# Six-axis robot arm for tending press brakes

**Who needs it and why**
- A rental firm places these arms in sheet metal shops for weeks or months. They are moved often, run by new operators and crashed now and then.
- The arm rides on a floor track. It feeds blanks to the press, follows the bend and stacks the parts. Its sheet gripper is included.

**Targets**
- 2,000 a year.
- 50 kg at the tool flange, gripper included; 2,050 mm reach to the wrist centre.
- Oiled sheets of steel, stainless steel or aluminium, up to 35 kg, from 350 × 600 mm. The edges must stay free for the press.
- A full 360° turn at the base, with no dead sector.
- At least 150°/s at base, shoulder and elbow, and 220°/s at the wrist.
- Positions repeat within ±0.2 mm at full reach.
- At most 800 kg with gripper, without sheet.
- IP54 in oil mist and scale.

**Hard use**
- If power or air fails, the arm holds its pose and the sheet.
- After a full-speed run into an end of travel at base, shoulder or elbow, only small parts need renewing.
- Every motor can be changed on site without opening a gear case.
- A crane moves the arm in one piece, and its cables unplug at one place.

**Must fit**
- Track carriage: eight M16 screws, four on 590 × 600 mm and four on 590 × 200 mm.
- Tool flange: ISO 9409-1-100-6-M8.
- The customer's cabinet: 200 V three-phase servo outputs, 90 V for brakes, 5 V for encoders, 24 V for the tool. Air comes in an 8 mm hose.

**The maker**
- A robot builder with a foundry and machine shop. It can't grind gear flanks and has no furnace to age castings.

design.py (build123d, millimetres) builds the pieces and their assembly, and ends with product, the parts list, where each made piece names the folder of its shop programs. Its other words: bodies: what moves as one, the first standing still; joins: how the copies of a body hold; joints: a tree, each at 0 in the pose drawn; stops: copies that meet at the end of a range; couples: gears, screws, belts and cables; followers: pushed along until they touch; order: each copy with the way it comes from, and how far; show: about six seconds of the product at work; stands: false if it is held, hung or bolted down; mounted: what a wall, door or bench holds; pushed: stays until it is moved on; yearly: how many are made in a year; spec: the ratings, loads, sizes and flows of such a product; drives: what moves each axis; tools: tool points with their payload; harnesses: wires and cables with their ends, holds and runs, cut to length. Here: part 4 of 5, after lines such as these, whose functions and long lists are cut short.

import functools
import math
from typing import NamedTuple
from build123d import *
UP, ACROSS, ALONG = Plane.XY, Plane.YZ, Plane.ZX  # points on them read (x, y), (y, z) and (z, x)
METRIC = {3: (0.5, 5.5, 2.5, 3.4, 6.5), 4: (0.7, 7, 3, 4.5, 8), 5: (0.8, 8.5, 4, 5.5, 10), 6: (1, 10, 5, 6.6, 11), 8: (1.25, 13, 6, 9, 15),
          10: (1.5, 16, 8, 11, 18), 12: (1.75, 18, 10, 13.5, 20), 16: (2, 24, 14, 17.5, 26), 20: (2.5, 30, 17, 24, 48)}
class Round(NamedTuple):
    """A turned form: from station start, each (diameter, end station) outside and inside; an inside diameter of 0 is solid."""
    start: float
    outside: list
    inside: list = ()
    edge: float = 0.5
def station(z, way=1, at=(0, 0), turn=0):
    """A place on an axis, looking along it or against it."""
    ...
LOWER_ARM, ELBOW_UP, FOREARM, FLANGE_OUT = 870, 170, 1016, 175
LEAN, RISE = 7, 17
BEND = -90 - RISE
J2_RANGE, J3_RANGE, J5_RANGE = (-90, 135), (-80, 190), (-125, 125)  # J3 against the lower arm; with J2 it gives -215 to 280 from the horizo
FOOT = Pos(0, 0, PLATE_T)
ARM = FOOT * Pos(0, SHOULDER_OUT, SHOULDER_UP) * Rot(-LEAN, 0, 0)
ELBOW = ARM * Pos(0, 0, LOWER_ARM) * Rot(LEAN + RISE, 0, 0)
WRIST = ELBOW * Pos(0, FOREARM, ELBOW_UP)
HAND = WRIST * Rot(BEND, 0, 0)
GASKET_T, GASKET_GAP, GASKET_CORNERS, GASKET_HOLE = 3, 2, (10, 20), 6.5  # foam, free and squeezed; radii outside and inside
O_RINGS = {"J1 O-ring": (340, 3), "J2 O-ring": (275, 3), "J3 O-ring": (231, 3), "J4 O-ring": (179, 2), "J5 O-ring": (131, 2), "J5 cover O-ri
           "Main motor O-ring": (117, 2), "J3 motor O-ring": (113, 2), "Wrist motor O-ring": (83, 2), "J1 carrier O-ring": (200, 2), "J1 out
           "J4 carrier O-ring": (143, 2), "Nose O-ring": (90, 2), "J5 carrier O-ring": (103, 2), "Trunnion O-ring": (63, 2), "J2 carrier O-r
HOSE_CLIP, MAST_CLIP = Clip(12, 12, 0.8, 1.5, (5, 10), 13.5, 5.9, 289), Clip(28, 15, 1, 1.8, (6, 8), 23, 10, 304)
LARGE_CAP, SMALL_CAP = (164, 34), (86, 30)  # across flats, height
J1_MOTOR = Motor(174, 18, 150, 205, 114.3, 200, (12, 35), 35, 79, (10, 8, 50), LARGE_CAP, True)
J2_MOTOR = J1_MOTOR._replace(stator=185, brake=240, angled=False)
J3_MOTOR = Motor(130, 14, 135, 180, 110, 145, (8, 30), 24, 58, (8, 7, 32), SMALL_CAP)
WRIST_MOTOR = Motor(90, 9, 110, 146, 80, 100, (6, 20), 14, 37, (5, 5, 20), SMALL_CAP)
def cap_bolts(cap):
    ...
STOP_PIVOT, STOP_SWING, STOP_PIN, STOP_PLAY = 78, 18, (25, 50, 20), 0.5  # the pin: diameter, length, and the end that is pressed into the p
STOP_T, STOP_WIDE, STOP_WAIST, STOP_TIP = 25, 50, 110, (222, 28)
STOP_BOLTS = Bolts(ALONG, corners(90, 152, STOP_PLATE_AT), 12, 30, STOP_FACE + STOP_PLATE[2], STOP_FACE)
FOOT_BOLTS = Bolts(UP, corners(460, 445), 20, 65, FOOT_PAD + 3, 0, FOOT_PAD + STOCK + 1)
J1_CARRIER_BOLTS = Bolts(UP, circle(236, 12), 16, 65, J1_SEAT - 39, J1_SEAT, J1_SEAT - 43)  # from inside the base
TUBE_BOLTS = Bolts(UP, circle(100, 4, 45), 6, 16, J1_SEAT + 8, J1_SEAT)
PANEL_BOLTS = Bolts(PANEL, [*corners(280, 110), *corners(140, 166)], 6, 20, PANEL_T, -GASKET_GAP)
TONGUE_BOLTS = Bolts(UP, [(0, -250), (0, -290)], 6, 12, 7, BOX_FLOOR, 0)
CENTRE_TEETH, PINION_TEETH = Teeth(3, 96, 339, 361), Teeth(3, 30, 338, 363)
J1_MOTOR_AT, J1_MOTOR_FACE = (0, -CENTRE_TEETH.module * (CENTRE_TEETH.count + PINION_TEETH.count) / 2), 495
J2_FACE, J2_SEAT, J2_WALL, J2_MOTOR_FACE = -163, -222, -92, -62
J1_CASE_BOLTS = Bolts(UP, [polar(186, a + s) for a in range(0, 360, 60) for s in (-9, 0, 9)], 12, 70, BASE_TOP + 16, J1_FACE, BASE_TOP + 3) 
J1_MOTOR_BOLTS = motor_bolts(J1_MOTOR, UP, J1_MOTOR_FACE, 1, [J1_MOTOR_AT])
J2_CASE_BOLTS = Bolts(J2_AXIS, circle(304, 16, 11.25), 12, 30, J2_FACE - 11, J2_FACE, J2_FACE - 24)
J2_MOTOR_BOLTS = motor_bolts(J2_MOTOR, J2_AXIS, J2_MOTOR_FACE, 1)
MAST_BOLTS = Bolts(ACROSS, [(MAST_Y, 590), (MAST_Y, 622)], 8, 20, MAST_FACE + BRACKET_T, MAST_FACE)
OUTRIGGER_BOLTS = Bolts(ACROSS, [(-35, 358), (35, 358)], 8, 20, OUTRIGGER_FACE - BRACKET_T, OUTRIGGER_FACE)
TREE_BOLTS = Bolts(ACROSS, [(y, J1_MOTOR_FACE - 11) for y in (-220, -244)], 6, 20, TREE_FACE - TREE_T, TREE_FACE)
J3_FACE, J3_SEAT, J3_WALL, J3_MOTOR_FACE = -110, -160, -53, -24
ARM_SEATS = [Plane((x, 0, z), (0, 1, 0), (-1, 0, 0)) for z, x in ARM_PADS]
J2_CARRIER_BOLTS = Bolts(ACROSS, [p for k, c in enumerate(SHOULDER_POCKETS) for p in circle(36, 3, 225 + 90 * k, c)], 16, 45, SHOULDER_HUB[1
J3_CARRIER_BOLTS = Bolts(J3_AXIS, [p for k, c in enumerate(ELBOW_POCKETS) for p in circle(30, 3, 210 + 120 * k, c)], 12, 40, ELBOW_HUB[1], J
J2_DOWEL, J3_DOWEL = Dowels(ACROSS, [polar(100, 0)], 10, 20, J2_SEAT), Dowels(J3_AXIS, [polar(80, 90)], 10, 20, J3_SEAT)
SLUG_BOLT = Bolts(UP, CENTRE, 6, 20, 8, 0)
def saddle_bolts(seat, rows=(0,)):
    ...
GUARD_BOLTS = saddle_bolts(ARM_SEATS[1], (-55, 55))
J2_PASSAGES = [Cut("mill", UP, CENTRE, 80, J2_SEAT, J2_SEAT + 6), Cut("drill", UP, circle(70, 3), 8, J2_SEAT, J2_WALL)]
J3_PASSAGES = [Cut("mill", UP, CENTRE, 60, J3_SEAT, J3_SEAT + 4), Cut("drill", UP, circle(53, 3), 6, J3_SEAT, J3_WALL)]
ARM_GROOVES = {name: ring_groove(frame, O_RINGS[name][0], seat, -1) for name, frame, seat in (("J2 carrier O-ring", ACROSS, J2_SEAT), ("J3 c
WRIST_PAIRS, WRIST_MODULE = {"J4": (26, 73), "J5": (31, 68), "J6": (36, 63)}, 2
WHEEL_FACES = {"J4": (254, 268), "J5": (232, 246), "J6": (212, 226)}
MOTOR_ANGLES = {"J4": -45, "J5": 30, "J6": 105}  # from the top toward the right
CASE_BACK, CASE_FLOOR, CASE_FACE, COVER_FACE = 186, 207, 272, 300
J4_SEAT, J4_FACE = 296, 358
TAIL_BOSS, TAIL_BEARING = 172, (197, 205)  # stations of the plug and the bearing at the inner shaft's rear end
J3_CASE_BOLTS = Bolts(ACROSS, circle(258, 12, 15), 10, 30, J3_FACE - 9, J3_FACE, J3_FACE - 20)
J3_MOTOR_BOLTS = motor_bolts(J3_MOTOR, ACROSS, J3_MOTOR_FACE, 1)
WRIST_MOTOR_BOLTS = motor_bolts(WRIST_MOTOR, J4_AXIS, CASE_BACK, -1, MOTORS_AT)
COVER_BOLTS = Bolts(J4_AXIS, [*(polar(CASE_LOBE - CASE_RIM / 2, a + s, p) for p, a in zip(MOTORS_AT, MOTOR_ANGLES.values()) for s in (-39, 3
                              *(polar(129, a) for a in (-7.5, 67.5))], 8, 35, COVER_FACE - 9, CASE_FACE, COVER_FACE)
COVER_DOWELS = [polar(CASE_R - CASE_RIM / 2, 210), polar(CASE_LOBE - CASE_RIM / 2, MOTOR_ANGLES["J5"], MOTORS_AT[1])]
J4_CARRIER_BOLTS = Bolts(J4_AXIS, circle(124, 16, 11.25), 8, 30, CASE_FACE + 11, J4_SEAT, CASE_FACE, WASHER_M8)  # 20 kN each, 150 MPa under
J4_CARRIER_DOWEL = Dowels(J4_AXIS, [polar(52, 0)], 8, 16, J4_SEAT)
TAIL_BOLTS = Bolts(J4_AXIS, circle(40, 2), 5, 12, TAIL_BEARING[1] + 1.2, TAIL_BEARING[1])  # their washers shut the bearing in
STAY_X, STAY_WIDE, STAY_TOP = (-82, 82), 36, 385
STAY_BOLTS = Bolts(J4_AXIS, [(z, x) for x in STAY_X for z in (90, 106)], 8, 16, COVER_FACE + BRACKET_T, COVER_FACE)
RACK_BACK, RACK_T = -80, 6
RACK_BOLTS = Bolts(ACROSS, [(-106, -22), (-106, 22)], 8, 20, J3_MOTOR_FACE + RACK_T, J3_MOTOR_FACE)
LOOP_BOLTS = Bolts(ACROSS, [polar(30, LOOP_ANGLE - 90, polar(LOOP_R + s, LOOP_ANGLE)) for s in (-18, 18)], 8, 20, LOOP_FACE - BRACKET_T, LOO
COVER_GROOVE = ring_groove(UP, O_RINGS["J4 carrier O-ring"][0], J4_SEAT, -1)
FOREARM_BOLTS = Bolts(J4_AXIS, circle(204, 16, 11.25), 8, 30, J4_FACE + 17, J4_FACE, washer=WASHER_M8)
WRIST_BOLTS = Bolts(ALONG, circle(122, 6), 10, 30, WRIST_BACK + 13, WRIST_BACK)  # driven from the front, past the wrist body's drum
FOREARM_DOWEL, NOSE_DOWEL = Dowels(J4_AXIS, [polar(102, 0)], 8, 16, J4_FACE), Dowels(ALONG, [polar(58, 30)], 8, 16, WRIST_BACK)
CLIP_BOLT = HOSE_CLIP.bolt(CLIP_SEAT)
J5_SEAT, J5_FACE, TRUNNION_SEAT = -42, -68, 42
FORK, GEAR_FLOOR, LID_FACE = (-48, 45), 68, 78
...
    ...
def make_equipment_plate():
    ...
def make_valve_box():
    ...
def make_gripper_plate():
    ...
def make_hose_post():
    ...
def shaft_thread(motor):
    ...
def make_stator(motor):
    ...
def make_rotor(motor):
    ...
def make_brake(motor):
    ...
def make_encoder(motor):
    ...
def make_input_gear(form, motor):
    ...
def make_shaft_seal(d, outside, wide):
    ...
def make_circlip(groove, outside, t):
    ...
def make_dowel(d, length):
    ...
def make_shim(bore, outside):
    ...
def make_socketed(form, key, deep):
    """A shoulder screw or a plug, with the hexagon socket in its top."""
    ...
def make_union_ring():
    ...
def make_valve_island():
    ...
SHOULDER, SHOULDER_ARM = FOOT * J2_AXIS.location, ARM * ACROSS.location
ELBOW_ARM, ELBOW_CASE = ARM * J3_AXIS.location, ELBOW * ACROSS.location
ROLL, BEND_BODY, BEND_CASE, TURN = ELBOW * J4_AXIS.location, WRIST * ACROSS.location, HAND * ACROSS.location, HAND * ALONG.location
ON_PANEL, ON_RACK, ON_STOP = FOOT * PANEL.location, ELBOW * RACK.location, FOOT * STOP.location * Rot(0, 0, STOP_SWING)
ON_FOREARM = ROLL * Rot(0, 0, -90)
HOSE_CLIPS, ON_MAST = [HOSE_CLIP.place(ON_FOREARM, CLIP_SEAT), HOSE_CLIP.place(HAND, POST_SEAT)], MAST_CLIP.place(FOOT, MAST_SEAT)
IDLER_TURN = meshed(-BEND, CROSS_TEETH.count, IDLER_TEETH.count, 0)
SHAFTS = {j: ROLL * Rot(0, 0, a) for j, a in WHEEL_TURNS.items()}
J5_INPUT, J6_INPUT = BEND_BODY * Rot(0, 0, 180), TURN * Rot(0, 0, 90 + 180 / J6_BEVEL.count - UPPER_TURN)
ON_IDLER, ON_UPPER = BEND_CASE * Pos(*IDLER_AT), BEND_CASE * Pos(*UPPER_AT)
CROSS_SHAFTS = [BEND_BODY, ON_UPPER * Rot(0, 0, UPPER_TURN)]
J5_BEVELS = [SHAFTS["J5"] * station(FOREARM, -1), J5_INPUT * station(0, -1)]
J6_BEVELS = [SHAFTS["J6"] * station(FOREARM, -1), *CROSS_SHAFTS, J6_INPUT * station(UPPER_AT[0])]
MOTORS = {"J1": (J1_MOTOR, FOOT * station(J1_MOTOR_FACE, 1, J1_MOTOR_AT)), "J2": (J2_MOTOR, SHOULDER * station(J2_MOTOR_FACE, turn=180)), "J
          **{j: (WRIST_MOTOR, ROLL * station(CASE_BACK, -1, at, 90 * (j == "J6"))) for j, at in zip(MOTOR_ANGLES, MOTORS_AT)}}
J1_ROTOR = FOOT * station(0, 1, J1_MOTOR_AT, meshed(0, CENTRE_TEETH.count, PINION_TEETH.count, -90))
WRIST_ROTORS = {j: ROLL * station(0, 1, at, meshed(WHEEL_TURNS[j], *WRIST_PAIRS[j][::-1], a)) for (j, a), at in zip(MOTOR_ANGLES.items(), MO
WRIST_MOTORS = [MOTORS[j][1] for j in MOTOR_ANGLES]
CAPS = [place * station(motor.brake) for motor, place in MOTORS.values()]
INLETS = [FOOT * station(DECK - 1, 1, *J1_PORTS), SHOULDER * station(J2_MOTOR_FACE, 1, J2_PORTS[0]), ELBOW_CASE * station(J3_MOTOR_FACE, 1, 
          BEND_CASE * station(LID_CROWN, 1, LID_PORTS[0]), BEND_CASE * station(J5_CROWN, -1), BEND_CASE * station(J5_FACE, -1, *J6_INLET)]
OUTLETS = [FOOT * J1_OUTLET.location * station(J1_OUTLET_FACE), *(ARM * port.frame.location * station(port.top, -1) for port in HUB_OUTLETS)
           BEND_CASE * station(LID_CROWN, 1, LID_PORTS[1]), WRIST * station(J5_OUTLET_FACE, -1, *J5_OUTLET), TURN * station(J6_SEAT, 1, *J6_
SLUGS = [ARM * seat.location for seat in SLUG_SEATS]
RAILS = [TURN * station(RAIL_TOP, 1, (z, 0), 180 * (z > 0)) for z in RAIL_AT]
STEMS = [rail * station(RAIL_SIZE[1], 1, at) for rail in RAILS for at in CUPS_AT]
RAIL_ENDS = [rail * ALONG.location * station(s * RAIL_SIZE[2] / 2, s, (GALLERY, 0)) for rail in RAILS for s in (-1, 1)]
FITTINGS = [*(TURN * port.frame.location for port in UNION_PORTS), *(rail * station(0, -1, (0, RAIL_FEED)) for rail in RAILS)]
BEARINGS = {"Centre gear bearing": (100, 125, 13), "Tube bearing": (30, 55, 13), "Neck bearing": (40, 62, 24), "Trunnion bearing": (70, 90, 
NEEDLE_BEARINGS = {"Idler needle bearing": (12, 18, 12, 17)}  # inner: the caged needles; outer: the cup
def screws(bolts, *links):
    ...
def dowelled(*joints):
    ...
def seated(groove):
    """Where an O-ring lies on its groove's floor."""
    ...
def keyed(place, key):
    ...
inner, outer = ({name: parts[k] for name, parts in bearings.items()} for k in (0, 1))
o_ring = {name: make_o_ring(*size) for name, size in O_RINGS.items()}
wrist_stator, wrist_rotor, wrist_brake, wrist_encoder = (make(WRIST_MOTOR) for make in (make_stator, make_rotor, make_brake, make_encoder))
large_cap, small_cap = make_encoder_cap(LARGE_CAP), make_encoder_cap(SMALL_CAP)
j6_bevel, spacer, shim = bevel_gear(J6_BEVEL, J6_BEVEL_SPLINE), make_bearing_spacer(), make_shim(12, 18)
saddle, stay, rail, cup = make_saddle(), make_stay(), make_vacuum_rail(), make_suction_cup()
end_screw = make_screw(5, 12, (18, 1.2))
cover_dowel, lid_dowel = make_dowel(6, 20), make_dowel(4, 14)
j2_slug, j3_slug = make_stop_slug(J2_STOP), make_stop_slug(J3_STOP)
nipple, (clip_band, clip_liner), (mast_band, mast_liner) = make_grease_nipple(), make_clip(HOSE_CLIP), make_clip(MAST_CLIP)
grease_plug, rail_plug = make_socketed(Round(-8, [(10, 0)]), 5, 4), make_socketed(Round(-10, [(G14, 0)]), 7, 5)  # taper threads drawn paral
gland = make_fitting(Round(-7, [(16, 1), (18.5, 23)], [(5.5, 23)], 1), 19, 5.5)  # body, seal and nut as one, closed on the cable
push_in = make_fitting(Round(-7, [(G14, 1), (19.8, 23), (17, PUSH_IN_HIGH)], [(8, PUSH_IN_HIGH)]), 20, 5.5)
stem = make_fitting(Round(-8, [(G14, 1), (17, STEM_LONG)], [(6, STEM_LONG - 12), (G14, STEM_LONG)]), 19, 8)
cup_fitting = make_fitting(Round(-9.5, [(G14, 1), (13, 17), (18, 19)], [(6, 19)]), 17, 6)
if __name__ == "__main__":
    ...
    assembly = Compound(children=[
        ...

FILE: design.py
        *screws(J1_MOTOR_BOLTS, FOOT),  # J1 motor screw
        *[keyed(place, motor_key(J1_MOTOR)) for place in (J1_ROTOR * station(J1_MOTOR_FACE), MOTORS["J2"][1])],  # Main motor key
        *[MOTORS[j][1] * station(0.55) * o_ring["Main motor O-ring"] for j in ("J1", "J2")],  # Main motor O-ring
        *[place * large_cap for place in CAPS[:2]],  # Large encoder cap
        *[place * small_cap for place in CAPS[2:]],  # Small encoder cap
        *screws(cap_bolts(LARGE_CAP), *CAPS[:2]),  # Cap screw
        *screws(cap_bolts(SMALL_CAP), *CAPS[2:]),  # Cap screw
        SHOULDER * turned(J2_REDUCER[0], J2_CASE_BOLTS.own.clear()),  # J2 reducer case-1
        SHOULDER_ARM * turned(J2_REDUCER[1], [*J2_CARRIER_BOLTS.own.tapped(), J2_DOWEL.holes(1, UP), *J2_PASSAGES]),  # J2 reducer carrier-1
        SHOULDER * Rot(0, 0, 180) * make_input_gear(J2_REDUCER[2], J2_MOTOR),  # J2 reducer input-1
        *screws(J2_INPUT_BOLT, SHOULDER),  # J2 input screw
        *screws(J2_CASE_BOLTS, FOOT),  # J2 case screw
        SHOULDER * station(-154) * o_ring["J2 O-ring"],  # J2 O-ring-1
        MOTORS["J2"][1] * make_stator(J2_MOTOR),  # J2 motor stator-1
        MOTORS["J2"][1] * make_brake(J2_MOTOR),  # J2 motor brake-1
        MOTORS["J2"][1] * make_encoder(J2_MOTOR),  # J2 motor encoder-1
        MOTORS["J2"][1] * make_rotor(J2_MOTOR),  # J2 motor rotor-1
        *screws(J2_MOTOR_BOLTS, FOOT),  # J2 motor screw
        FOOT * make_harness_mast(),  # Harness mast-1
        *screws(MAST_BOLTS, FOOT),  # Mast screw
        ON_MAST * mast_band,  # Mast clip band-1
        ON_MAST * mast_liner,  # Mast clip liner-1
        *screws(MAST_CLIP.bolt(MAST_SEAT), FOOT),  # Mast clip screw
        FOOT * make_sleeve_post(),  # Sleeve post-1
        *screws(TREE_BOLTS, FOOT),  # Sleeve post screw
        FOOT * make_outrigger(),  # Outrigger-1
        *screws(OUTRIGGER_BOLTS, FOOT),  # Outrigger screw
        ARM * make_lower_arm(),  # Lower arm-1
        ARM * seated(ARM_GROOVES["J2 carrier O-ring"]) * o_ring["J2 carrier O-ring"],  # J2 carrier O-ring-1
        ARM * seated(ARM_GROOVES["J3 carrier O-ring"]) * o_ring["J3 carrier O-ring"],  # J3 carrier O-ring-1
        *screws(J2_CARRIER_BOLTS, ARM),  # J2 carrier screw
        *screws(J3_CARRIER_BOLTS, ARM),  # J3 carrier screw
        *[place * j2_slug for place in SLUGS[:2]],  # J2 stop slug
        *[place * j3_slug for place in SLUGS[2:]],  # J3 stop slug
        *screws(SLUG_BOLT, *SLUGS),  # Slug screw
        *[link * seat.location * saddle for link, seat in SADDLE_SEATS],  # Saddle
        *[s for link, seat in SADDLE_SEATS for s in screws(saddle_bolts(seat), link)],  # Saddle screw
        ARM * ARM_SEATS[1].location * make_harness_guard(),  # Harness guard-1
        *screws(GUARD_BOLTS, ARM),  # Guard screw
        ELBOW_CASE * turned(J3_REDUCER[0], J3_CASE_BOLTS.own.clear()),  # J3 reducer case-1
        ELBOW_ARM * turned(J3_REDUCER[1], [*J3_CARRIER_BOLTS.own.tapped(), J3_DOWEL.holes(1, UP), *J3_PASSAGES]),  # J3 reducer carrier-1
        ELBOW_CASE * Rot(0, 0, 270) * make_input_gear(J3_REDUCER[2], J3_MOTOR),  # J3 reducer input-1
        *screws(J3_INPUT_BOLT, ELBOW_CASE),  # J3 input screw
        *screws(J3_CASE_BOLTS, ELBOW),  # J3 case screw
        ELBOW_CASE * station(-102) * o_ring["J3 O-ring"],  # J3 O-ring-1
        ELBOW * make_elbow_housing(),  # Elbow housing-1
        MOTORS["J3"][1] * make_stator(J3_MOTOR),  # J3 motor stator-1
        MOTORS["J3"][1] * make_brake(J3_MOTOR),  # J3 motor brake-1
        MOTORS["J3"][1] * make_encoder(J3_MOTOR),  # J3 motor encoder-1
        MOTORS["J3"][1] * make_rotor(J3_MOTOR),  # J3 motor rotor-1
        keyed(MOTORS["J3"][1], motor_key(J3_MOTOR)),  # J3 motor key-1
        MOTORS["J3"][1] * station(0.55) * o_ring["J3 motor O-ring"],  # J3 motor O-ring-1
        *screws(J3_MOTOR_BOLTS, ELBOW),  # J3 motor screw
        *[place * wrist_stator for place in WRIST_MOTORS],  # Wrist motor stator
        *[place * wrist_brake for place in WRIST_MOTORS],  # Wrist motor brake
        *[place * wrist_encoder for place in WRIST_MOTORS],  # Wrist motor encoder
        *[place * station(0.55) * o_ring["Wrist motor O-ring"] for place in WRIST_MOTORS],  # Wrist motor O-ring
        *[place * station(CASE_BACK, -1) * wrist_rotor for place in WRIST_ROTORS.values()],  # Wrist motor rotor
        *[keyed(place * station(CASE_BACK, -1), motor_key(WRIST_MOTOR)) for place in WRIST_ROTORS.values()],  # Wrist motor key
        *[place * station(PINION_SEAT) * end_screw for place in WRIST_ROTORS.values()],  # Pinion end screw
        *screws(WRIST_MOTOR_BOLTS, ELBOW),  # Wrist motor screw
        WRIST_ROTORS["J4"] * make_wrist_pinion("J4"),  # J4 pinion-1
        WRIST_ROTORS["J5"] * make_wrist_pinion("J5"),  # J5 pinion-1
        WRIST_ROTORS["J6"] * make_wrist_pinion("J6"),  # J6 pinion-1
        SHAFTS["J4"] * make_wheel("J4"),  # J4 wheel-1
        SHAFTS["J5"] * make_wheel("J5"),  # J5 wheel-1
        SHAFTS["J6"] * make_wheel("J6"),  # J6 wheel-1
        SHAFTS["J4"] * station(WHEEL_FACES["J4"][0], -1) * make_circlip(62, 74.5, 2.5),  # J4 wheel circlip-1
        SHAFTS["J5"] * station(WHEEL_FACES["J5"][0], -1) * make_circlip(23.9, 30, 1.2),  # J5 wheel circlip-1
        ROLL * make_gear_case_cover(),  # Gear case cover-1
        ROLL * seated(COVER_GROOVE) * o_ring["J4 carrier O-ring"],  # J4 carrier O-ring-1
        *screws(COVER_BOLTS, ELBOW),  # Cover screw
        *[ROLL * station(CASE_FACE - 10, 1, p) * cover_dowel for p in COVER_DOWELS],  # Cover dowel
        ROLL * turned(J4_REDUCER[0], [*FOREARM_BOLTS.own.tapped(), FOREARM_DOWEL.holes(-1, UP)]),  # J4 reducer case-1
        ROLL * turned(J4_REDUCER[1], [*J4_CARRIER_BOLTS.own.tapped(), J4_CARRIER_DOWEL.holes(1, UP, 7.5)]),  # J4 reducer carrier-1
        SHAFTS["J4"] * splined(J4_REDUCER[2], [WHEEL_SPLINES["J4"]]),  # J4 reducer input-1
        *screws(J4_CARRIER_BOLTS, ELBOW),  # J4 carrier screw
        *dowelled((ELBOW, J4_CARRIER_DOWEL), (ELBOW, FOREARM_DOWEL), (WRIST, NOSE_DOWEL)),  # Forearm dowel
        ROLL * station(361.35) * o_ring["J4 O-ring"],  # J4 O-ring-1
        ON_FOREARM * make_forearm(),  # Forearm-1
        *[place * clip_band for place in HOSE_CLIPS],  # Hose clip band
        *[place * clip_liner for place in HOSE_CLIPS],  # Hose clip liner
        *screws(CLIP_BOLT, ON_FOREARM),  # Hose clip screw
        *screws(HOSE_CLIP.bolt(POST_SEAT), HAND),  # Hose clip screw
        *screws(FOREARM_BOLTS, ELBOW),  # Forearm screw
        SHAFTS["J5"] * make_middle_tube(),  # Middle tube-1
        SHAFTS["J6"] * make_inner_shaft(),  # Inner shaft-1
        ROLL * station(TUBE_BEARING[0]) * inner["Tube bearing"],  # Tube bearing inner-1
        ROLL * station(TUBE_BEARING[0]) * outer["Tube bearing"],  # Tube bearing outer-1
        SHAFTS["J4"] * station(TUBE_BEARING[0], -1) * make_circlip(48, 58, 2),  # Tube circlip-1
        ROLL * station(FOREARM - NECK_BEARING[1]) * inner["Neck bearing"],  # Neck bearing inner-1
        ROLL * station(FOREARM - NECK_BEARING[1]) * outer["Neck bearing"],  # Neck bearing outer-1
        *[J6_BEVELS[0] * station(x) * inner["Quill bearing"] for x in SHAFT_BEARINGS],  # Quill bearing inner
        *[J5_BEVELS[0] * station(x) * outer["Quill bearing"] for x in SHAFT_BEARINGS],  # Quill bearing outer
        *[place * station(x) * inner["Shaft bearing"] for place in CROSS_SHAFTS for x in SHAFT_BEARINGS],  # Shaft bearing inner
        *[place * station(x) * outer["Shaft bearing"] for place in CROSS_SHAFTS for x in SHAFT_BEARINGS],  # Shaft bearing outer
        ROLL * station(TAIL_BEARING[0]) * inner["Shaft bearing"],  # Shaft bearing inner-5
        ROLL * station(TAIL_BEARING[0]) * outer["Shaft bearing"],  # Shaft bearing outer-5
        *[ROLL * station(TAIL_BEARING[1], 1, p) * end_screw for p in TAIL_BOLTS.points],  # Tail bearing screw
        ROLL * station(TAIL_BOSS, -1) * make_socketed(Round(-10, [(20, 0)]), 10, 5),  # Tail plug-1
        ROLL * make_neck_sleeve(),  # Neck sleeve-1
        *screws(SLEEVE_BOLTS, WRIST),  # Neck sleeve screw
        WRIST * make_wrist_body(),  # Wrist body-1
        WRIST * seated(WRIST_GROOVES["Nose O-ring"]) * o_ring["Nose O-ring"],  # Nose O-ring-1
        WRIST * seated(WRIST_GROOVES["J5 carrier O-ring"]) * o_ring["J5 carrier O-ring"],  # J5 carrier O-ring-1
        WRIST * seated(WRIST_GROOVES["Trunnion O-ring"]) * o_ring["Trunnion O-ring"],  # Trunnion O-ring-1
        *screws(WRIST_BOLTS, WRIST),  # Wrist screw
        J5_BEVELS[0] * make_j5_bevel_quill(),  # J5 bevel quill-1
        J5_BEVELS[0] * station(NECK_BEARING[0], -1) * make_shim(40, 50),  # Quill shim-1
        J5_BEVELS[0] * make_quill_nut(),  # Quill nut-1

        J5_BEVELS[0] * NUT_SIDES[0].location * station(QUILL_THREAD[0] / 2) * make_socketed(Round(0, [(1.9, 0.9), (4, 6)], edge=0.4), 2, 2.5),  # Quill set screw-1
        J5_BEVELS[0] * bevel_gear(QUILL_BEVEL, cuts=QUILL_CUTS),  # Quill bevel gear-1
        *dowelled((J5_BEVELS[0], QUILL_PIN)),  # Quill pin
        J5_BEVELS[1] * bevel_gear(J5_BEVEL, J5_BEVEL_SPLINE),  # J5 bevel gear-1
        J5_BEVELS[1] * station(J5_HEEL, -1) * make_shim(16, 22),  # J5 shim-1
        J6_BEVELS[0] * make_j6_bevel_shaft(),  # J6 bevel shaft-1
        *[place * j6_bevel for place in J6_BEVELS],  # J6 bevel gear
        *[place * station(SHAFT_BEARINGS[0], -1) * shim for place in J6_BEVELS],  # J6 shim
        SHAFTS["J6"] * station(TAIL_BEARING[0], -1) * end_screw,  # Shaft end screw-1
        *[place * station(TOE, -1) * end_screw for place in J6_BEVELS],  # Shaft end screw
        J5_BEVELS[1] * station(J5_TOE, -1) * end_screw,  # Shaft end screw-6
        BEND_CASE * turned(J5_REDUCER[0], J5_CASE_BOLTS.own.clear()),  # J5 reducer case-1
        BEND_BODY * turned(J5_REDUCER[1], [*J5_CARRIER_BOLTS.own.clear(), J5_PASSAGES]),  # J5 reducer carrier-1
        J5_INPUT * splined(J5_REDUCER[2], [J5_BEVEL_SPLINE], Plane(station(0, -1)), [J5_INPUT_THREAD]),  # J5 reducer input-1
        *screws(J5_CARRIER_BOLTS, WRIST),  # J5 carrier screw
        *screws(J5_CASE_BOLTS, HAND),  # J5 case screw
        BEND_CASE * station(-61.65) * o_ring["J5 O-ring"],  # J5 O-ring-1
        BEND_CASE * station(-94.65) * o_ring["J5 cover O-ring"],  # J5 cover O-ring-1
        BEND_CASE * make_j5_cover(),  # J5 cover-1
        HAND * make_swing_housing(),  # Swing housing-1
        BEND_BODY * make_trunnion(),  # Trunnion-1
        *screws(TRUNNION_BOLTS, WRIST),  # Trunnion screw
        BEND_BODY * station(GEAR_FLOOR - 10) * inner["Trunnion bearing"],  # Trunnion bearing inner-1
        BEND_CASE * station(GEAR_FLOOR - 10) * outer["Trunnion bearing"],  # Trunnion bearing outer-1
        BEND_CASE * station(TRUNNION_SEAL) * make_shaft_seal(70, 85, 8),  # Trunnion seal-1
        ON_UPPER * make_cartridge(),  # Cartridge-1
        *screws(CARTRIDGE_BOLTS, HAND),  # Cartridge screw
        *[place * spacer for place in (*CROSS_SHAFTS, J6_BEVELS[0])],  # Bearing spacer
        CROSS_SHAFTS[0] * make_cross_gear(),  # Cross gear-1
        CROSS_SHAFTS[1] * make_upper_gear(),  # Upper gear-1
        ON_IDLER * Rot(0, 0, IDLER_TURN) * make_idler(),  # Idler gear-1
        ON_IDLER * make_idler_pin(),  # Idler pin-1
        ON_IDLER * station(IDLER_TEETH.start) * inner["Idler needle bearing"],  # Idler needle bearing inner-1
        ON_IDLER * station(IDLER_TEETH.start) * outer["Idler needle bearing"],  # Idler needle bearing outer-1
        BEND_CASE * make_gear_lid(),  # Gear lid-1
        *screws(LID_BOLTS, HAND),  # Lid screw
        *[BEND_CASE * station(LID_FACE - 7, 1, p) * lid_dowel for p in LID_DOWELS],  # Lid dowel
        TURN * turned(J6_REDUCER[0], J6_CASE_BOLTS.own.clear()),  # J6 reducer case-1
        TURN * turned(J6_REDUCER[1], [*FLANGE_BOLTS.own.tapped(), FLANGE_DOWEL.holes(-1, UP), *J6_OUTLET_CUTS]),  # J6 reducer carrier-1
        J6_INPUT * splined(J6_REDUCER[2], [J6_BEVEL_SPLINE], UP.offset(UPPER_AT[0]), [J6_INPUT_THREAD]),  # J6 reducer input-1
        *screws(J6_CASE_BOLTS, HAND),  # J6 case screw
        TURN * station(118.35) * o_ring["J6 O-ring"],  # J6 O-ring-1
        TURN * make_tool_flange(),  # Tool flange-1
        *screws(FLANGE_BOLTS, HAND),  # Flange screw
        *dowelled((HAND, FLANGE_DOWEL)),  # Flange dowel
        *[place * nipple for place in INLETS],  # Grease nipple
        *[place * grease_plug for place in OUTLETS],  # Grease plug
        ELBOW * make_loop_bracket(),  # Loop bracket-1
        *screws(LOOP_BOLTS, ELBOW),  # Loop bracket screw
        *[ELBOW * Pos(x, 0, 0) * stay for x in STAY_X],  # Stay
        *screws(STAY_BOLTS, ELBOW),  # Stay screw
        *screws(STAY_END_BOLTS, ELBOW),  # Stay end screw
        ELBOW * make_equipment_plate(),  # Equipment plate-1
        *screws(RACK_BOLTS, ELBOW),  # Equipment plate screw
        ON_RACK * Pos(*BOX_AT, (GASKET_GAP - GASKET_T) / 2) * make_valve_box_gasket(),  # Valve box gasket-1
        ON_RACK * Pos(*BOX_AT, GASKET_GAP) * make_valve_box(),  # Valve box-1
        *screws(BOX_BOLTS, ELBOW),  # Valve box screw
        ON_RACK * make_valve_island(),  # Valve island-1
        *screws(VALVE_BOLTS, ELBOW),  # Valve island screw
        *[ON_RACK * station(-RACK_T, -1, at) * gland for at in GLANDS_AT],  # Cable gland
        TURN * turned(UNION_HUB, UNION_HUB_CUTS),  # Rotary union hub-1
        TURN * make_union_ring(),  # Rotary union ring-1
        TURN * make_gripper_body(),  # Gripper body-1
        *screws(TOOL_BOLTS, HAND),  # Tool screw
        *[TURN * station(face - 7, 1, *TOOL_DOWEL) * make_dowel(8, 16) for face in (FLANGE_OUT, UNION_FACE)],  # Tool dowel
        TURN * make_gripper_plate(),  # Gripper plate-1
        *screws(GRIPPER_BOLTS, HAND),  # Gripper screw
        *[place * rail for place in RAILS],  # Vacuum rail
        *screws(RAIL_BOLTS, HAND),  # Rail screw
        HAND * make_hose_post(),  # Hose post-1
        *screws(POST_BOLTS, HAND),  # Hose post screw
        *[place * push_in for place in FITTINGS],  # Push-in fitting
        *[place * rail_plug for place in RAIL_ENDS],  # Rail plug
        *[place * stem for place in STEMS],  # Cup stem
        *[place * station(STEM_LONG) * cup_fitting for place in STEMS],  # Cup fitting
        *[place * station(STEM_LONG, -1) * cup for place in STEMS],  # Suction cup
    ])


# ---------------------------------------------------------------- Product
YELLOW, IRON, ALLOY, GEAR_STEEL, SHEET = "#f7d813 paint", "ductile iron", "aluminium A356", "case-hardening steel 16MnCr5", "structural steel S355"


def spot(place, *at):
    """A point of a link, in the product's frame."""
    return [round(v, 3) for v in (place * Pos(*at or (0, 0, 0))).position]


def way(place, *along):
    return [round(v, 6) for v in ((place * Pos(*along or (0, 0, 1))).position - place.position).normalized()]


def made(material, finish, *names, **more):
    return {name: {"folder": name.lower().replace(" ", "_"), "material": material, "finish": finish, **more} for name in names}


def bought(what, material, finish, grams, **more):
    return {"bought": what, "material": material, "finish": finish, "grams": grams, **more}


def tapped(cuts):
    return [{"male": False, "d": c.d, "pitch": c.pitch, "from": list(c.frame.from_local_coords((*p, c.top))), "to": list(c.frame.from_local_coords((*p, c.bottom)))} for c in cuts for p in c.points]


def thread(d, pitch, start, end, male=True):
    return [{"male": male, "d": d, "pitch": pitch, "from": [0, 0, start], "to": [0, 0, end]}]


def motor_unit(name, motor, what, kg):
    return {f"{name} stator": bought(what, "steel", "black paint", 560 * kg), f"{name} rotor": bought(what, "steel", "bright steel", 260 * kg, threads=tapped([shaft_thread(motor)])),
            f"{name} brake": bought(what, "steel", "black paint", 160 * kg, threads=tapped(cap_bolts(motor.cap)._replace(frame=UP.offset(motor.brake)).tapped())),
            f"{name} encoder": bought(what, "aluminium", "dark grey paint", 20 * kg)}


def reducer_unit(joint, what, grams, case=(), carrier=(), shaft=()):
    return {f"{joint} reducer {part}": bought(f"{what}, ratio {RATIOS[joint]}", "steel", finish, g, threads=tapped(cuts))
            for part, finish, g, cuts in zip(("case", "carrier", "input"), ("blackened steel", "blackened steel", "bright steel"), grams, (case, carrier, shaft))}


# Each kind of screw: its set, and how many such sets there are. All are class 12.9 and go in with thread locker
SCREWS = {"Foot screw": (FOOT_BOLTS, 1), "Connector plate screw": (PANEL_BOLTS, 1), "Socket screw": (SOCKET_BOLTS, 1), "Battery box screw": (BATTERY_BOLTS, 1), "Tongue screw": (TONGUE_BOLTS, 1),
          "Board screw": (board_bolts(UP), 2), "Cable tube screw": (TUBE_BOLTS, 1), "J1 carrier screw": (J1_CARRIER_BOLTS, 1), "Centre gear screw": (CENTRE_GEAR_BOLTS, 1),
          "J1 case screw": (J1_CASE_BOLTS, 1), "J1 motor screw": (J1_MOTOR_BOLTS, 1), "Cap screw": (cap_bolts(SMALL_CAP), 6), "J2 input screw": (J2_INPUT_BOLT, 1), "J2 case screw": (J2_CASE_BOLTS, 1),
          "J2 motor screw": (J2_MOTOR_BOLTS, 1), "Mast screw": (MAST_BOLTS, 1), "Sleeve post screw": (TREE_BOLTS, 1), "Outrigger screw": (OUTRIGGER_BOLTS, 1), "J2 carrier screw": (J2_CARRIER_BOLTS, 1), "J3 carrier screw": (J3_CARRIER_BOLTS, 1),
          "Saddle screw": (saddle_bolts(UP), len(SADDLE_SEATS)), "Guard screw": (GUARD_BOLTS, 1), "J3 input screw": (J3_INPUT_BOLT, 1), "J3 case screw": (J3_CASE_BOLTS, 1), "J3 motor screw": (J3_MOTOR_BOLTS, 1),
          "Wrist motor screw": (WRIST_MOTOR_BOLTS, 1), "Cover screw": (COVER_BOLTS, 1), "J4 carrier screw": (J4_CARRIER_BOLTS, 1), "Forearm screw": (FOREARM_BOLTS, 1), "Wrist screw": (WRIST_BOLTS, 1),
          "J5 carrier screw": (J5_CARRIER_BOLTS, 1), "J5 case screw": (J5_CASE_BOLTS, 1), "Trunnion screw": (TRUNNION_BOLTS, 1), "Cartridge screw": (CARTRIDGE_BOLTS, 1), "Lid screw": (LID_BOLTS, 1),
          "J6 case screw": (J6_CASE_BOLTS, 1), "Flange screw": (FLANGE_BOLTS, 1), "Loop bracket screw": (LOOP_BOLTS, 1), "Stay screw": (STAY_BOLTS, 1), "Stay end screw": (STAY_END_BOLTS, 1),
          "Equipment plate screw": (RACK_BOLTS, 1), "Valve box screw": (BOX_BOLTS, 1), "Valve island screw": (VALVE_BOLTS, 1), "Tool screw": (TOOL_BOLTS, 1), "Gripper screw": (GRIPPER_BOLTS, 1),
          "Stop screw": (STOP_BOLTS, 1), "Slug screw": (SLUG_BOLT, len(SLUGS)), "Rail screw": (RAIL_BOLTS, 1), "Hose post screw": (POST_BOLTS, 1), "Hose clip screw": (CLIP_BOLT, len(HOSE_CLIPS)),
          "Mast clip screw": (MAST_CLIP.bolt(MAST_SEAT), 1), "Neck sleeve screw": (SLEEVE_BOLTS, 1)}
BEARING_NAMES = {"Centre gear bearing": "ball bearing 6820, 100 x 125 x 13", "Tube bearing": "sealed ball bearing 6006-2RS, 30 x 55 x 13", "Neck bearing": "sealed angular contact ball bearing pair 7908-2RS, back to back, 40 x 62 x 24",
                 "Trunnion bearing": "ball bearing 6814, 70 x 90 x 10", "Shaft bearing": "ball bearing 6001, 12 x 28 x 8", "Quill bearing": "sealed ball bearing 6001-2RS, 12 x 28 x 8",
                 "Idler needle bearing": "drawn cup needle bearing HK1212, 12 x 18 x 12"}
END_SCREW = bought("socket screw M5x12 with captive washer 18 and locking patch", "steel", "blackened steel", 5, threads=thread(5, 0.8, 0, -10.8))
CUP = f"bellows suction cup {CUP_D} mm for oiled sheet, 1.5 folds, treaded, nitrile, G1/4 male, at 0.7 bar 480 N in pull, 420 N in shear when oiled"
UNION = "rotary union for a robot's tool flange, ISO 9409-1-100-6-M8, one vacuum passage, G1/4 ports"
SOCKET_NAMES = {"Signal": ("heavy-duty bulkhead connector, size 16B, IP65, 40 crimp contacts, 250 V 10 A", 160, 110),
                "Power": ("heavy-duty modular bulkhead connector, size 24B, IP65, 250 V, 4 crimp contacts of 70 A, 8 of 40 A, 24 of 10 A, two leading earth contacts", 210, 260)}
PIECES = {
    **made(IRON, "#34373b paint", "Base"), **made(IRON, YELLOW, "Turret", "Lower arm", "Wrist body"),
    **made(ALLOY, YELLOW, "Elbow housing", "Gear case cover", "Forearm", "Swing housing", "Gear lid"),
    **made(GEAR_STEEL, "bright steel", "Centre gear", "J1 pinion", "J4 pinion", "J5 pinion", "J6 pinion", "J4 wheel", "J5 wheel", "J6 wheel", "Cross gear", "Idler gear", "Upper gear", "Idler pin"),
    **made("steel C45", "bright steel", "Cable tube", "Neck sleeve", "Trunnion", "Cartridge", "Bearing spacer"), **made("alloy steel 42CrMo4", "bright steel", "Middle tube", "Inner shaft", "J6 bevel shaft"),
    **made("alloy steel 42CrMo4", "bright steel", "J5 bevel quill", threads=thread(*QUILL_THREAD)),
    **made("steel C45", "bright steel", "Quill nut", threads=thread(*QUILL_THREAD[:2], QUILL_NUT.start, QUILL_NUT.inside[0][1], False)),
    **made("alloy steel 42CrMo4", "blackened steel", "Striker pin", "Stop pivot"), **made("aluminium 1050-H14", "black paint", "J2 stop slug", "J3 stop slug"),
    **made("foam", "black rubber", "Connector gasket", "Valve box gasket", "Tube collar"), **made("steel C45", "blackened steel", "Tool flange"),
    **made("aluminium 6061-T6", "black paint", "J5 cover", "Gripper body"), **made("aluminium 6061-T6", "aluminium", "Gripper plate"), **made("aluminium 6063-T6", "aluminium", "Vacuum rail"),
    **made(SHEET, "#565d68 paint", "Carriage plate", "Connector plate", "Harness tongue", "Stop plate"), **made(SHEET, "black paint", "Stop lever", "Stay", "Hose post"),
    **made(SHEET, YELLOW, "Harness mast", "Sleeve post", "Outrigger", "Loop bracket", "Saddle", "Harness guard"), **made("aluminium 5052-H32", "#8d97a8 paint", "Equipment plate"), **made("steel DC01", "#c6cbd4 paint", "Valve box"),
    **made("PC-ABS V0", "#d3201c plastic", "Large encoder cap", "Small encoder cap"), **made("FR4", "green plastic", "Encoder board", "Tool board"),
    **motor_unit("J1 motor", J1_MOTOR, "AC servo motor 200 V 4.5 kW, 22 N m at 27 A, 4000 rpm, with 35 N m brake, absolute encoder and thermistor", 22),
    **motor_unit("J2 motor", J2_MOTOR, "AC servo motor 200 V 5 kW, 30 N m at 37 A, 4000 rpm, with 35 N m brake, absolute encoder and thermistor", 27),
    **motor_unit("J3 motor", J3_MOTOR, "AC servo motor 200 V 2.7 kW, 14 N m at 17 A, 4000 rpm, with 16 N m brake, absolute encoder and thermistor", 12),
    **motor_unit("Wrist motor", WRIST_MOTOR, "AC servo motor 200 V 1 kW, 4 N m at 5 A, 4000 rpm, with 4 N m brake, absolute encoder and thermistor", 4.5),
    **reducer_unit("J1", "hollow cycloidal reducer with main bearings, 400 mm, 2550 N m", (34000, 32000, 2000), carrier=J1_CARRIER_BOLTS.tapped(), shaft=CENTRE_GEAR_BOLTS.tapped()),
    **reducer_unit("J2", "cycloidal reducer with main bearings, 330 mm, 3136 N m", (15500, 27500, 1300), carrier=J2_CARRIER_BOLTS.own.tapped()),
    **reducer_unit("J3", "cycloidal reducer with main bearings, 280 mm, 1568 N m", (9500, 16300, 600), carrier=J3_CARRIER_BOLTS.own.tapped()),
    **reducer_unit("J4", "hollow cycloidal reducer with main bearings, 222 mm, 490 N m, tilting moment 1764 N m (3528 in a stop)", (7000, 5800, 1500), case=FOREARM_BOLTS.own.tapped(), carrier=J4_CARRIER_BOLTS.own.tapped()),
    **reducer_unit("J5", "cycloidal reducer with main bearings, 160 mm, 412 N m", (2200, 3600, 500), shaft=[J5_INPUT_THREAD]),
    **reducer_unit("J6", "cycloidal reducer with main bearings, 134 mm, 245 N m", (1300, 2400, 100), carrier=[*FLANGE_BOLTS.own.tapped(), J6_OUTLET_CUTS[0]], shaft=[J6_INPUT_THREAD]),
    **{name: bought(f"mitre gear, module {b.module}, {b.count} teeth, case hardened and lapped in pairs, soft hub {bore}", GEAR_STEEL, "bright steel", grams) for name, b, bore, grams in
       (("Quill bevel gear", QUILL_BEVEL, "bored 28", 240), ("J5 bevel gear", J5_BEVEL, "splined 0.5 x 30", 270), ("J6 bevel gear", J6_BEVEL, "splined 0.5 x 22", 53))},
    **{name: {"bought": f"ISO4762 M{b.d}x{b.length}", "finish": "blackened steel"} for name, (b, _) in SCREWS.items() if not b.washer},
    **{name: bought(f"socket screw M{b.d}x{b.length}, 12.9, with captive hardened washer {b.washer[0]}", "alloy steel 12.9", "blackened steel", 19, threads=thread(b.d, METRIC[b.d][0], 0, b.washer[1] - b.length))
       for name, (b, _) in SCREWS.items() if b.washer},
    **{f"{name} {ring}": bought(BEARING_NAMES[name], "bearing steel 100Cr6", "bright steel", round(0.0023 * (big ** 2 - bore ** 2) * wide)) for name, (bore, big, wide, *_) in (BEARINGS | NEEDLE_BEARINGS).items() for ring in ("inner", "outer")},
    **{name: {"bought": f"ORING {bore}x{cord}", "material": "rubber NBR"} for name, (bore, cord) in O_RINGS.items()},
    "Cable tube seal": bought("rotary shaft seal 80 x 100 x 10, type A, nbr", "rubber", "black rubber", 60), "Trunnion seal": bought("rotary shaft seal 70 x 85 x 8, type A, nbr", "rubber", "black rubber", 32),
    "Pinion end screw": END_SCREW, "Shaft end screw": END_SCREW, "Tail bearing screw": END_SCREW,
    "J1 pinion screw": bought("socket screw M10x25 with captive washer 44 and locking patch", "steel", "blackened steel", 70, threads=thread(10, 1.5, 0, -21)),
    "Foot washer": {"bought": "ISO7089 M20"},
    **{name: bought(f"shim ring DIN 988 {size} x {SHIM}", "spring steel", "bright steel", g) for name, size, g in (("Quill shim", "40 x 50", 2.7), ("J5 shim", "16 x 22", 0.7), ("J6 shim", "12 x 18", 0.5))},
    **{name: bought(f"parallel key DIN 6885{size}", "steel C45", "bright steel", g) for name, size, g in
       (("Main motor key", " A 10 x 8 x 50", 30), ("J3 motor key", " A 8 x 7 x 32", 13), ("Wrist motor key", " A 5 x 5 x 20", 4))},
    **{name: bought(f"shaft circlip DIN 471 {size}", "spring steel", "blackened steel", g, flexible=True) for name, size, g in (("J4 wheel circlip", "65 x 2.5", 20), ("J5 wheel circlip", "25 x 1.2", 2))},
    "Tube circlip": bought("bore circlip DIN 472 55 x 2", "spring steel", "blackened steel", 9, flexible=True),
    **{name: {"bought": f"ISO2338 {size}"} for name, size in (("Cover dowel", "6x20"), ("Lid dowel", "4x14"), ("Tool dowel", "8x16"), ("Foot dowel", "12x32"), ("Link dowel", "10x20"), ("Forearm dowel", "8x16"), ("Flange dowel", "5x10"), ("Quill pin", "5x12"))},
    "Quill set screw": bought("set screw with brass tip M4 x 6, socket 2", "steel", "blackened steel", 0.35, threads=thread(4, 0.7, 0.9, 6)),
    "Tail plug": bought("taper screw plug DIN906 M20x1.5, steel, hexagon socket 10", "steel", "blackened steel", 21, threads=thread(20, 1.5, 0, -10)),
    "Grease nipple": bought("grease nipple M10x1, DIN 71412 A, straight", "zinc steel", "zinc steel", 6, threads=thread(10, 1, 0, -5.5)),
    **dict.fromkeys(("Grease plug", "Base plug"), bought("taper screw plug DIN906 M10x1, steel, hexagon socket 5", "steel", "blackened steel", 4, threads=thread(10, 1, 0, -8))),
    **{f"{use} socket housing": bought(what, "aluminium", "grey paint", grams) for use, (what, grams, _) in SOCKET_NAMES.items()},
    **{f"{use} socket insert": bought(what, "PC", "light grey plastic", grams) for use, (what, _, grams) in SOCKET_NAMES.items()},
    "Battery box": bought("battery box with four 1.5 V D cells, 6 V, with leads", "ABS", "black plastic", 680),
    "Air inlet": bought("push-in bulkhead union 8 mm, M18x1", "brass", "nickel", 55, threads=thread(18, 1, 0, -22)), "Air inlet nut": bought("panel nut M18x1", "brass", "nickel", 7, threads=thread(18, 1, 0, 5, False)),
    "Earth stud": bought("earth stud M6", "brass", "brass", 9, threads=thread(6, 1, 0, -7) + thread(6, 1, 4, 15)),
    "Earth nut": bought("serrated flange nut M6, class 8, zinc plated, DIN 6923", "steel", "zinc steel", 3, threads=thread(6, 1, 0, 6, False)),
    "Standoff": bought("hexagon standoff M3 x 12, male and female", "brass", "nickel", 2, threads=thread(3, 0.5, 0, -6) + thread(3, 0.5, STANDOFF, 5, False)),
    "Cable gland": bought("cable gland M16x1.5", "PA6", "grey plastic", 7, threads=thread(16, 1.5, 0, -7)),
    "Valve island": bought("valve island 24 V with vacuum ejector, latching suction valve, non-return valve, blow-off valve and vacuum switch", "aluminium", "#2c3850 paint", 1900),
    **{f"{use} clip {part}": bought(f"{kind} {c.d} mm, band {c.wide} wide, rubber-lined steel, M{c.screw[0]}", material, finish, g, **more)
       for use, kind, c, grams in (("Hose", "P-clip", HOSE_CLIP, (6, 1.3)), ("Mast", "long-legged harness clamp", MAST_CLIP, (16, 3.8)))
       for g, (part, material, finish, more) in zip(grams, (("band", "zinc steel", "zinc steel", {}), ("liner", "rubber", "black rubber", {"flexible": True})))},
    "Rotary union ring": bought(UNION, "aluminium", "black paint", 470, threads=tapped(UNION_PORTS[:1])), "Rotary union hub": bought(UNION, "aluminium", "black paint", 2350, threads=tapped(UNION_PORTS[1:])),
    "Push-in fitting": bought("push-in fitting G1/4, 12 mm", "brass", "nickel", 40, threads=thread(G14, G14_PITCH, 0, -7)),
    "Rail plug": bought("taper screw plug DIN906 R1/4, steel, hexagon socket 7", "steel", "blackened steel", 8, threads=thread(G14, G14_PITCH, 0, -10)),
    "Cup stem": bought("suction cup extension G1/4 x 48 with flow check valve", "aluminium", "aluminium", 28, threads=thread(G14, G14_PITCH, 0, -8) + thread(G14, G14_PITCH, STEM_LONG, STEM_LONG - 12, False)),
    "Cup fitting": bought(CUP, "brass", "nickel", 28, threads=thread(G14, G14_PITCH, 0, -9.5)), "Suction cup": bought(CUP, "rubber NBR", "#2a3f66 rubber", 170, flexible=True),
}


def each(*names):
    """Copies by name: "Stay-1..2" is a run, a kind of screw is all of its copies, and any other bare name is its only copy."""
    copies = []
    for name in names:
        piece, _, numbers = name.rpartition("-")
        if not numbers[0].isdigit():
            piece, numbers = name, f"1..{len(SCREWS[name][0].points) * SCREWS[name][1]}" if name in SCREWS else "1"
        copies += [f"{piece}-{k}" for k in range(int(numbers.split("..")[0]), int(numbers.split("..")[-1]) + 1)]
    return copies


def fixed(motor, n=1):
    return [f"{motor} motor {part}-{n}" for part in ("stator", "brake", "encoder")]


def rings(bearing, n=1):
    return [f"{bearing} inner-{n}", f"{bearing} outer-{n}"]


def bevel_set(n):
    return [f"J6 shim-{n}", f"J6 bevel gear-{n}", f"Shaft end screw-{n + 1}"]


def reducer(joint):
    return [f"{joint} reducer {part}" for part in ("case", "carrier", "input")]


BODIES = {
    "base": each("Carriage plate", "Base"),
    "stop lever": each("Stop lever"),
    "turret": each("Turret", "J1 reducer case", "J1 O-ring", "J1 case screw", "Centre gear bearing outer", "Cable tube seal", "Striker pin", "Link dowel-2", *fixed("J1"), *fixed("J2"), "J1 motor screw", "J2 motor screw",
                   "Main motor O-ring-1..2", "Large encoder cap-1..2", "Cap screw-1..8", "J2 reducer case", "J2 case screw", "J2 O-ring", "Harness mast", "Mast screw", "Sleeve post", "Sleeve post screw", "Outrigger", "Outrigger screw",
                   "Saddle-1", "Saddle screw-1..2", "Grease nipple-1..2", "Mast clip band", "Mast clip liner", "Mast clip screw"),

    "lower arm": each("Lower arm", "J2 reducer carrier", "J3 reducer carrier", "J2 carrier screw", "J3 carrier screw", "Link dowel-3..4", "J2 stop slug-1..2", "J3 stop slug-1..2", "Slug screw",
                      "Earth stud-2", "Earth nut-2", "Saddle-2..3", "Saddle screw-3..6", "Harness guard", "Guard screw", *ARM_GROOVES, "Grease plug-2..3"),
    "elbow": each("Elbow housing", "J3 reducer case", "J3 case screw", "J3 O-ring", *fixed("J3"), "J3 motor screw", "J3 motor O-ring", *fixed("Wrist", "1..3"), "Wrist motor O-ring-1..3", "Wrist motor screw",
                  "Small encoder cap-1..4", "Cap screw-9..24", "Gear case cover", "Cover screw", "Cover dowel-1..2", "J4 reducer carrier", "J4 carrier screw", "J4 carrier O-ring", "Shaft bearing outer-5", "Grease nipple-3..4", "Grease plug-4",
                  "Loop bracket", "Loop bracket screw", "Saddle-4", "Saddle screw-7..8", "Stay-1..2", "Stay screw", "Stay end screw", "Equipment plate", "Equipment plate screw", "Valve box", "Valve box screw",
                  "Valve box gasket", "Forearm dowel-1", "Tail bearing screw-1..2", "Tail plug", "Valve island", "Valve island screw", "Cable gland-1..2", "Tool board", "Standoff-5..8", "Board screw-5..8"),
    "forearm": each("Forearm", "J4 reducer case", "J4 O-ring", "Forearm screw", "Wrist body", "Wrist screw", "Neck sleeve", "Neck bearing outer", "J5 reducer carrier", "J5 carrier screw", "Trunnion", "Trunnion screw",
                    "Trunnion bearing inner", "Shaft bearing outer-1..2", *WRIST_GROOVES, "Forearm dowel-2..3", "Grease plug-6", "Hose clip band", "Hose clip liner", "Hose clip screw-1", "Neck sleeve screw"),
    "wrist": each("Swing housing", "J5 reducer case", "J5 case screw", "J5 O-ring", "J5 cover O-ring", "J5 cover", "Trunnion bearing outer", "Trunnion seal", "Cartridge", "Cartridge screw", "Shaft bearing outer-3..4",
                  "Gear lid", "Lid screw", "Lid dowel-1..2", "Idler pin", "Idler needle bearing inner", "J6 reducer case", "J6 case screw", "J6 O-ring", "Grease nipple-5..7", "Grease plug-5",
                  "Hose post", "Hose post screw", "Hose clip band-2", "Hose clip liner-2", "Hose clip screw-2", "Rotary union ring", "Push-in fitting-1"),
    "flange": each("Tool flange", "J6 reducer carrier", "Flange screw", "Flange dowel", "Grease plug-7", "Rotary union hub", "Gripper body", "Tool screw", "Tool dowel-1..2", "Gripper plate", "Gripper screw", "Vacuum rail-1..2", "Rail screw",
                   "Push-in fitting-2..5", "Rail plug-1..4", "Cup stem-1..8", "Cup fitting-1..8", "Suction cup-1..8"),
    "centre gear": each("Centre gear", "J1 reducer input", "Centre gear screw", "Centre gear bearing inner"),
    "J1 rotor": each("J1 motor rotor", "J1 pinion", "J1 pinion screw", "Main motor key-1"),
    "J2 rotor": each("J2 motor rotor", "J2 reducer input", "J2 input screw", "Main motor key-2"),
    "J3 rotor": each("J3 motor rotor", "J3 reducer input", "J3 input screw", "J3 motor key"),
    **{f"{j} rotor": each(f"Wrist motor rotor-{n}", f"{j} pinion", f"Wrist motor key-{n}", f"Pinion end screw-{n}") for n, j in enumerate(MOTOR_ANGLES, 1)},
    "outer tube": each("J4 reducer input", "J4 wheel", "J4 wheel circlip", "Tube bearing outer", "Tube circlip"),
    "middle tube": each("Middle tube", "J5 wheel", "J5 wheel circlip", "Tube bearing inner", "J5 bevel quill", "Quill bevel gear", "Quill pin", "Quill shim", "Neck bearing inner", "Quill nut", "Quill set screw", "Quill bearing outer-1..2"),
    "inner shaft": each("Inner shaft", "J6 wheel", "Shaft end screw-1", "Shaft bearing inner-5", "J6 bevel shaft", *bevel_set(1), "Quill bearing inner-1..2", "Bearing spacer-3"),
    "J5 input": each("J5 reducer input", "J5 bevel gear", "J5 shim", "Shaft end screw-6"),
    "cross shaft": each("Cross gear", *bevel_set(2), "Bearing spacer-1", "Shaft bearing inner-1..2"),
    "idler": each("Idler gear", "Idler needle bearing outer"),
    "upper shaft": each("Upper gear", *bevel_set(3), "Bearing spacer-2", "Shaft bearing inner-3..4"),
    "J6 input": each("J6 reducer input", *bevel_set(4)),
}
# The dowels (m6 in H7) and the bearings' rings (k5, M6) are light drive fits, shut in by a shoulder, clip or cover
# Only the J4 carrier's dowel is an h8 pin, pushed in by hand and shut in by its blind hole and slot: no anvil reaches that carrier's back
PRESSED = [("Striker pin", "Turret"), ("Tube collar", "Cable tube"), ("Stop pivot", "Stop plate"), ("Centre gear bearing inner", "J1 reducer input"), ("Centre gear bearing outer", "Turret"), ("Cable tube seal", "Turret"),
           ("Foot dowel-1", "Carriage plate"), ("Foot dowel-2", "Carriage plate"), ("Link dowel-1", "J1 reducer carrier"), ("Link dowel-2", "J1 reducer case"), ("Link dowel-3", "J2 reducer carrier"), ("Link dowel-4", "J3 reducer carrier"),
           ("Forearm dowel-2", "J4 reducer case"), ("Forearm dowel-3", "Forearm"), ("Flange dowel", "J6 reducer carrier"),
           ("Cover dowel-1", "Elbow housing"), ("Cover dowel-2", "Elbow housing"), ("Lid dowel-1", "Swing housing"), ("Lid dowel-2", "Swing housing"), ("Tool dowel-1", "Tool flange"), ("Tool dowel-2", "Rotary union hub"),
           ("Tube bearing inner", "Middle tube"), ("Neck bearing inner", "J5 bevel quill"), ("Neck bearing outer", "Wrist body"), ("Quill bevel gear", "J5 bevel quill"), ("Quill pin", "Quill bevel gear"),
           ("Quill bearing outer-1", "Quill bevel gear"), ("Quill bearing outer-2", "J5 bevel quill"), ("Idler needle bearing outer", "Idler gear"), ("Idler pin", "Gear lid"),
           ("Trunnion bearing inner", "Trunnion"), ("Trunnion seal", "Swing housing"),
           ("Shaft bearing outer-1", "Trunnion"), ("Shaft bearing outer-2", "Trunnion"), ("Shaft bearing outer-3", "Cartridge"), ("Shaft bearing outer-4", "Cartridge"), ("Shaft bearing outer-5", "Elbow housing")]


def hinge(name, on, moves, place, sign=1, **more):
    return {"name": name, "type": "hinge", "on": on, "moves": moves, "at": spot(place), "axis": way(place, 0, 0, sign), **more}


JOINTS = [
    hinge("J1", "base", "turret", FOOT * station(275), range=[-180, 180]),
    hinge("J2", "turret", "lower arm", SHOULDER * station(J2_FACE), -1, range=[a - LEAN for a in J2_RANGE]),
    hinge("J3", "lower arm", "elbow", ELBOW_CASE * station(J3_FACE), range=[a - LEAN - RISE for a in J3_RANGE]),
    hinge("J4", "elbow", "forearm", ROLL * station(332), range=[-360, 360]),
    hinge("J5", "forearm", "wrist", BEND_BODY, range=[a - BEND for a in J5_RANGE]),
    hinge("J6", "wrist", "flange", TURN * station(135), range=[-360, 360]),
    hinge("stop lever", "base", "stop lever", ON_STOP * station(STOP_T / 2), range=[-2 * STOP_SWING, 0], holds_by="load"),  # it lies on one wall of its pocket until the striker throws it over
    *(hinge(name, on, name, place) for name, on, place in (
        ("centre gear", "turret", FOOT * station(350)), ("J1 rotor", "turret", MOTORS["J1"][1]), ("J2 rotor", "turret", MOTORS["J2"][1]), ("J3 rotor", "elbow", MOTORS["J3"][1]),
        *((f"{j} rotor", "elbow", place * station(CASE_BACK)) for j, place in WRIST_ROTORS.items()),
        ("outer tube", "elbow", ROLL * station(J4_SEAT)), ("middle tube", "forearm", ROLL * station(FOREARM - 63)), ("inner shaft", "forearm", ROLL * station(FOREARM - 35)),
        ("J5 input", "wrist", BEND_BODY * station(J5_FACE)), ("cross shaft", "forearm", BEND_BODY * station(TRUNNION_SEAT)), ("idler", "wrist", ON_IDLER * station(LID_FACE)),
        ("upper shaft", "wrist", ON_UPPER * station(TRUNNION_SEAT)), ("J6 input", "wrist", TURN * station(J6_FACE)))),
]


def couple(follows, drive, ratio, *between, **more):
    return {"follows": follows, "drive": drive, "ratio": ratio, "between": each(*between), **more}


SPUR_RATIOS = {j: wheel / pinion for j, (pinion, wheel) in WRIST_PAIRS.items()}
J5_IN_CASE = RATIOS["J5"] + 1  # turns of the input against the case, which is the output
COUPLES = [
    couple("centre gear", "J1", RATIOS["J1"], "J1 reducer input", "J1 reducer carrier", unit=True), couple("J1 rotor", "centre gear", -CENTRE_TEETH.count / PINION_TEETH.count, "J1 pinion", "Centre gear"),
    couple("J2 rotor", "J2", -RATIOS["J2"], "J2 reducer input", "J2 reducer carrier", unit=True), couple("J3 rotor", "J3", -RATIOS["J3"], "J3 reducer input", "J3 reducer carrier", unit=True),
    couple("outer tube", "J4", -RATIOS["J4"], "J4 reducer input", "J4 reducer case", unit=True), couple("J4 rotor", "outer tube", -SPUR_RATIOS["J4"], "J4 pinion", "J4 wheel"),
    couple("J5 input", "J5", -J5_IN_CASE, "J5 reducer input", "J5 reducer carrier", unit=True), couple("middle tube", "J5 input", -RATIOS["J5"] / J5_IN_CASE, "Quill bevel gear", "J5 bevel gear"),
    couple("J5 rotor", "middle tube", -SPUR_RATIOS["J5"], "J5 pinion", "J5 wheel"),
    couple("J6 input", "J6", RATIOS["J6"], "J6 reducer input", "J6 reducer carrier", unit=True), couple("upper shaft", "J6 input", -1, "J6 bevel gear-3", "J6 bevel gear-4"),
    couple("idler", "upper shaft", -UPPER_TEETH.count / IDLER_TEETH.count, "Idler gear", "Upper gear"), couple("cross shaft", "idler", -IDLER_TEETH.count / CROSS_TEETH.count, "Cross gear", "Idler gear"),
    couple("inner shaft", "cross shaft", 1, "J6 bevel gear-1", "J6 bevel gear-2"), couple("J6 rotor", "inner shaft", -SPUR_RATIOS["J6"], "J6 pinion", "J6 wheel"),
]

# ---------------------------------------------------------------- Order of assembly
ABOVE, BELOW, LEFT, RIGHT, REAR, FRONT = [0, 0, 1], [0, 0, -1], [-1, 0, 0], [1, 0, 0], [0, -1, 0], [0, 1, 0]
AHEAD, BEHIND = way(ROLL), way(ROLL, 0, 0, -1)


def put(side, travel, *names, **more):
    return {"put": [c for name in names for c in ([name] if name[0] == "@" else each(name))], "from": side, "travel": travel, **more}


def bench(name, first, *steps):
    return {"group": name, "steps": [{"put": each(*first)}, *steps]}


def key_in(place, name):
    return put(way(place, 1, 0, 0), 10, name)


def sidled(name, *moves):
    return {"put": each(name), "path": [[round(v * travel, 3) for v in side] for side, travel in moves]}


def stretched(*names):
    return {"put": each(*names), "in_place": "opened"}  # an O-ring is stretched over its spigot


def motor_bench(joint, kind, n, ring, cap, rotor, key, gear, screw):
    """A motor with its cap, O-ring, key and gear."""
    back, out, k = way(MOTORS[joint][1]), way(MOTORS[joint][1], 0, 0, -1), 4 * int(joint[1])
    return bench(f"{joint} motor", [*fixed(kind, n), f"{kind} motor rotor-{n}"], put(back, 50, cap), put(back, 50, f"Cap screw-{k - 3}..{k}"), put(out, 100, ring), key_in(rotor, key), put(out, 100, gear), put(out, 130, screw))
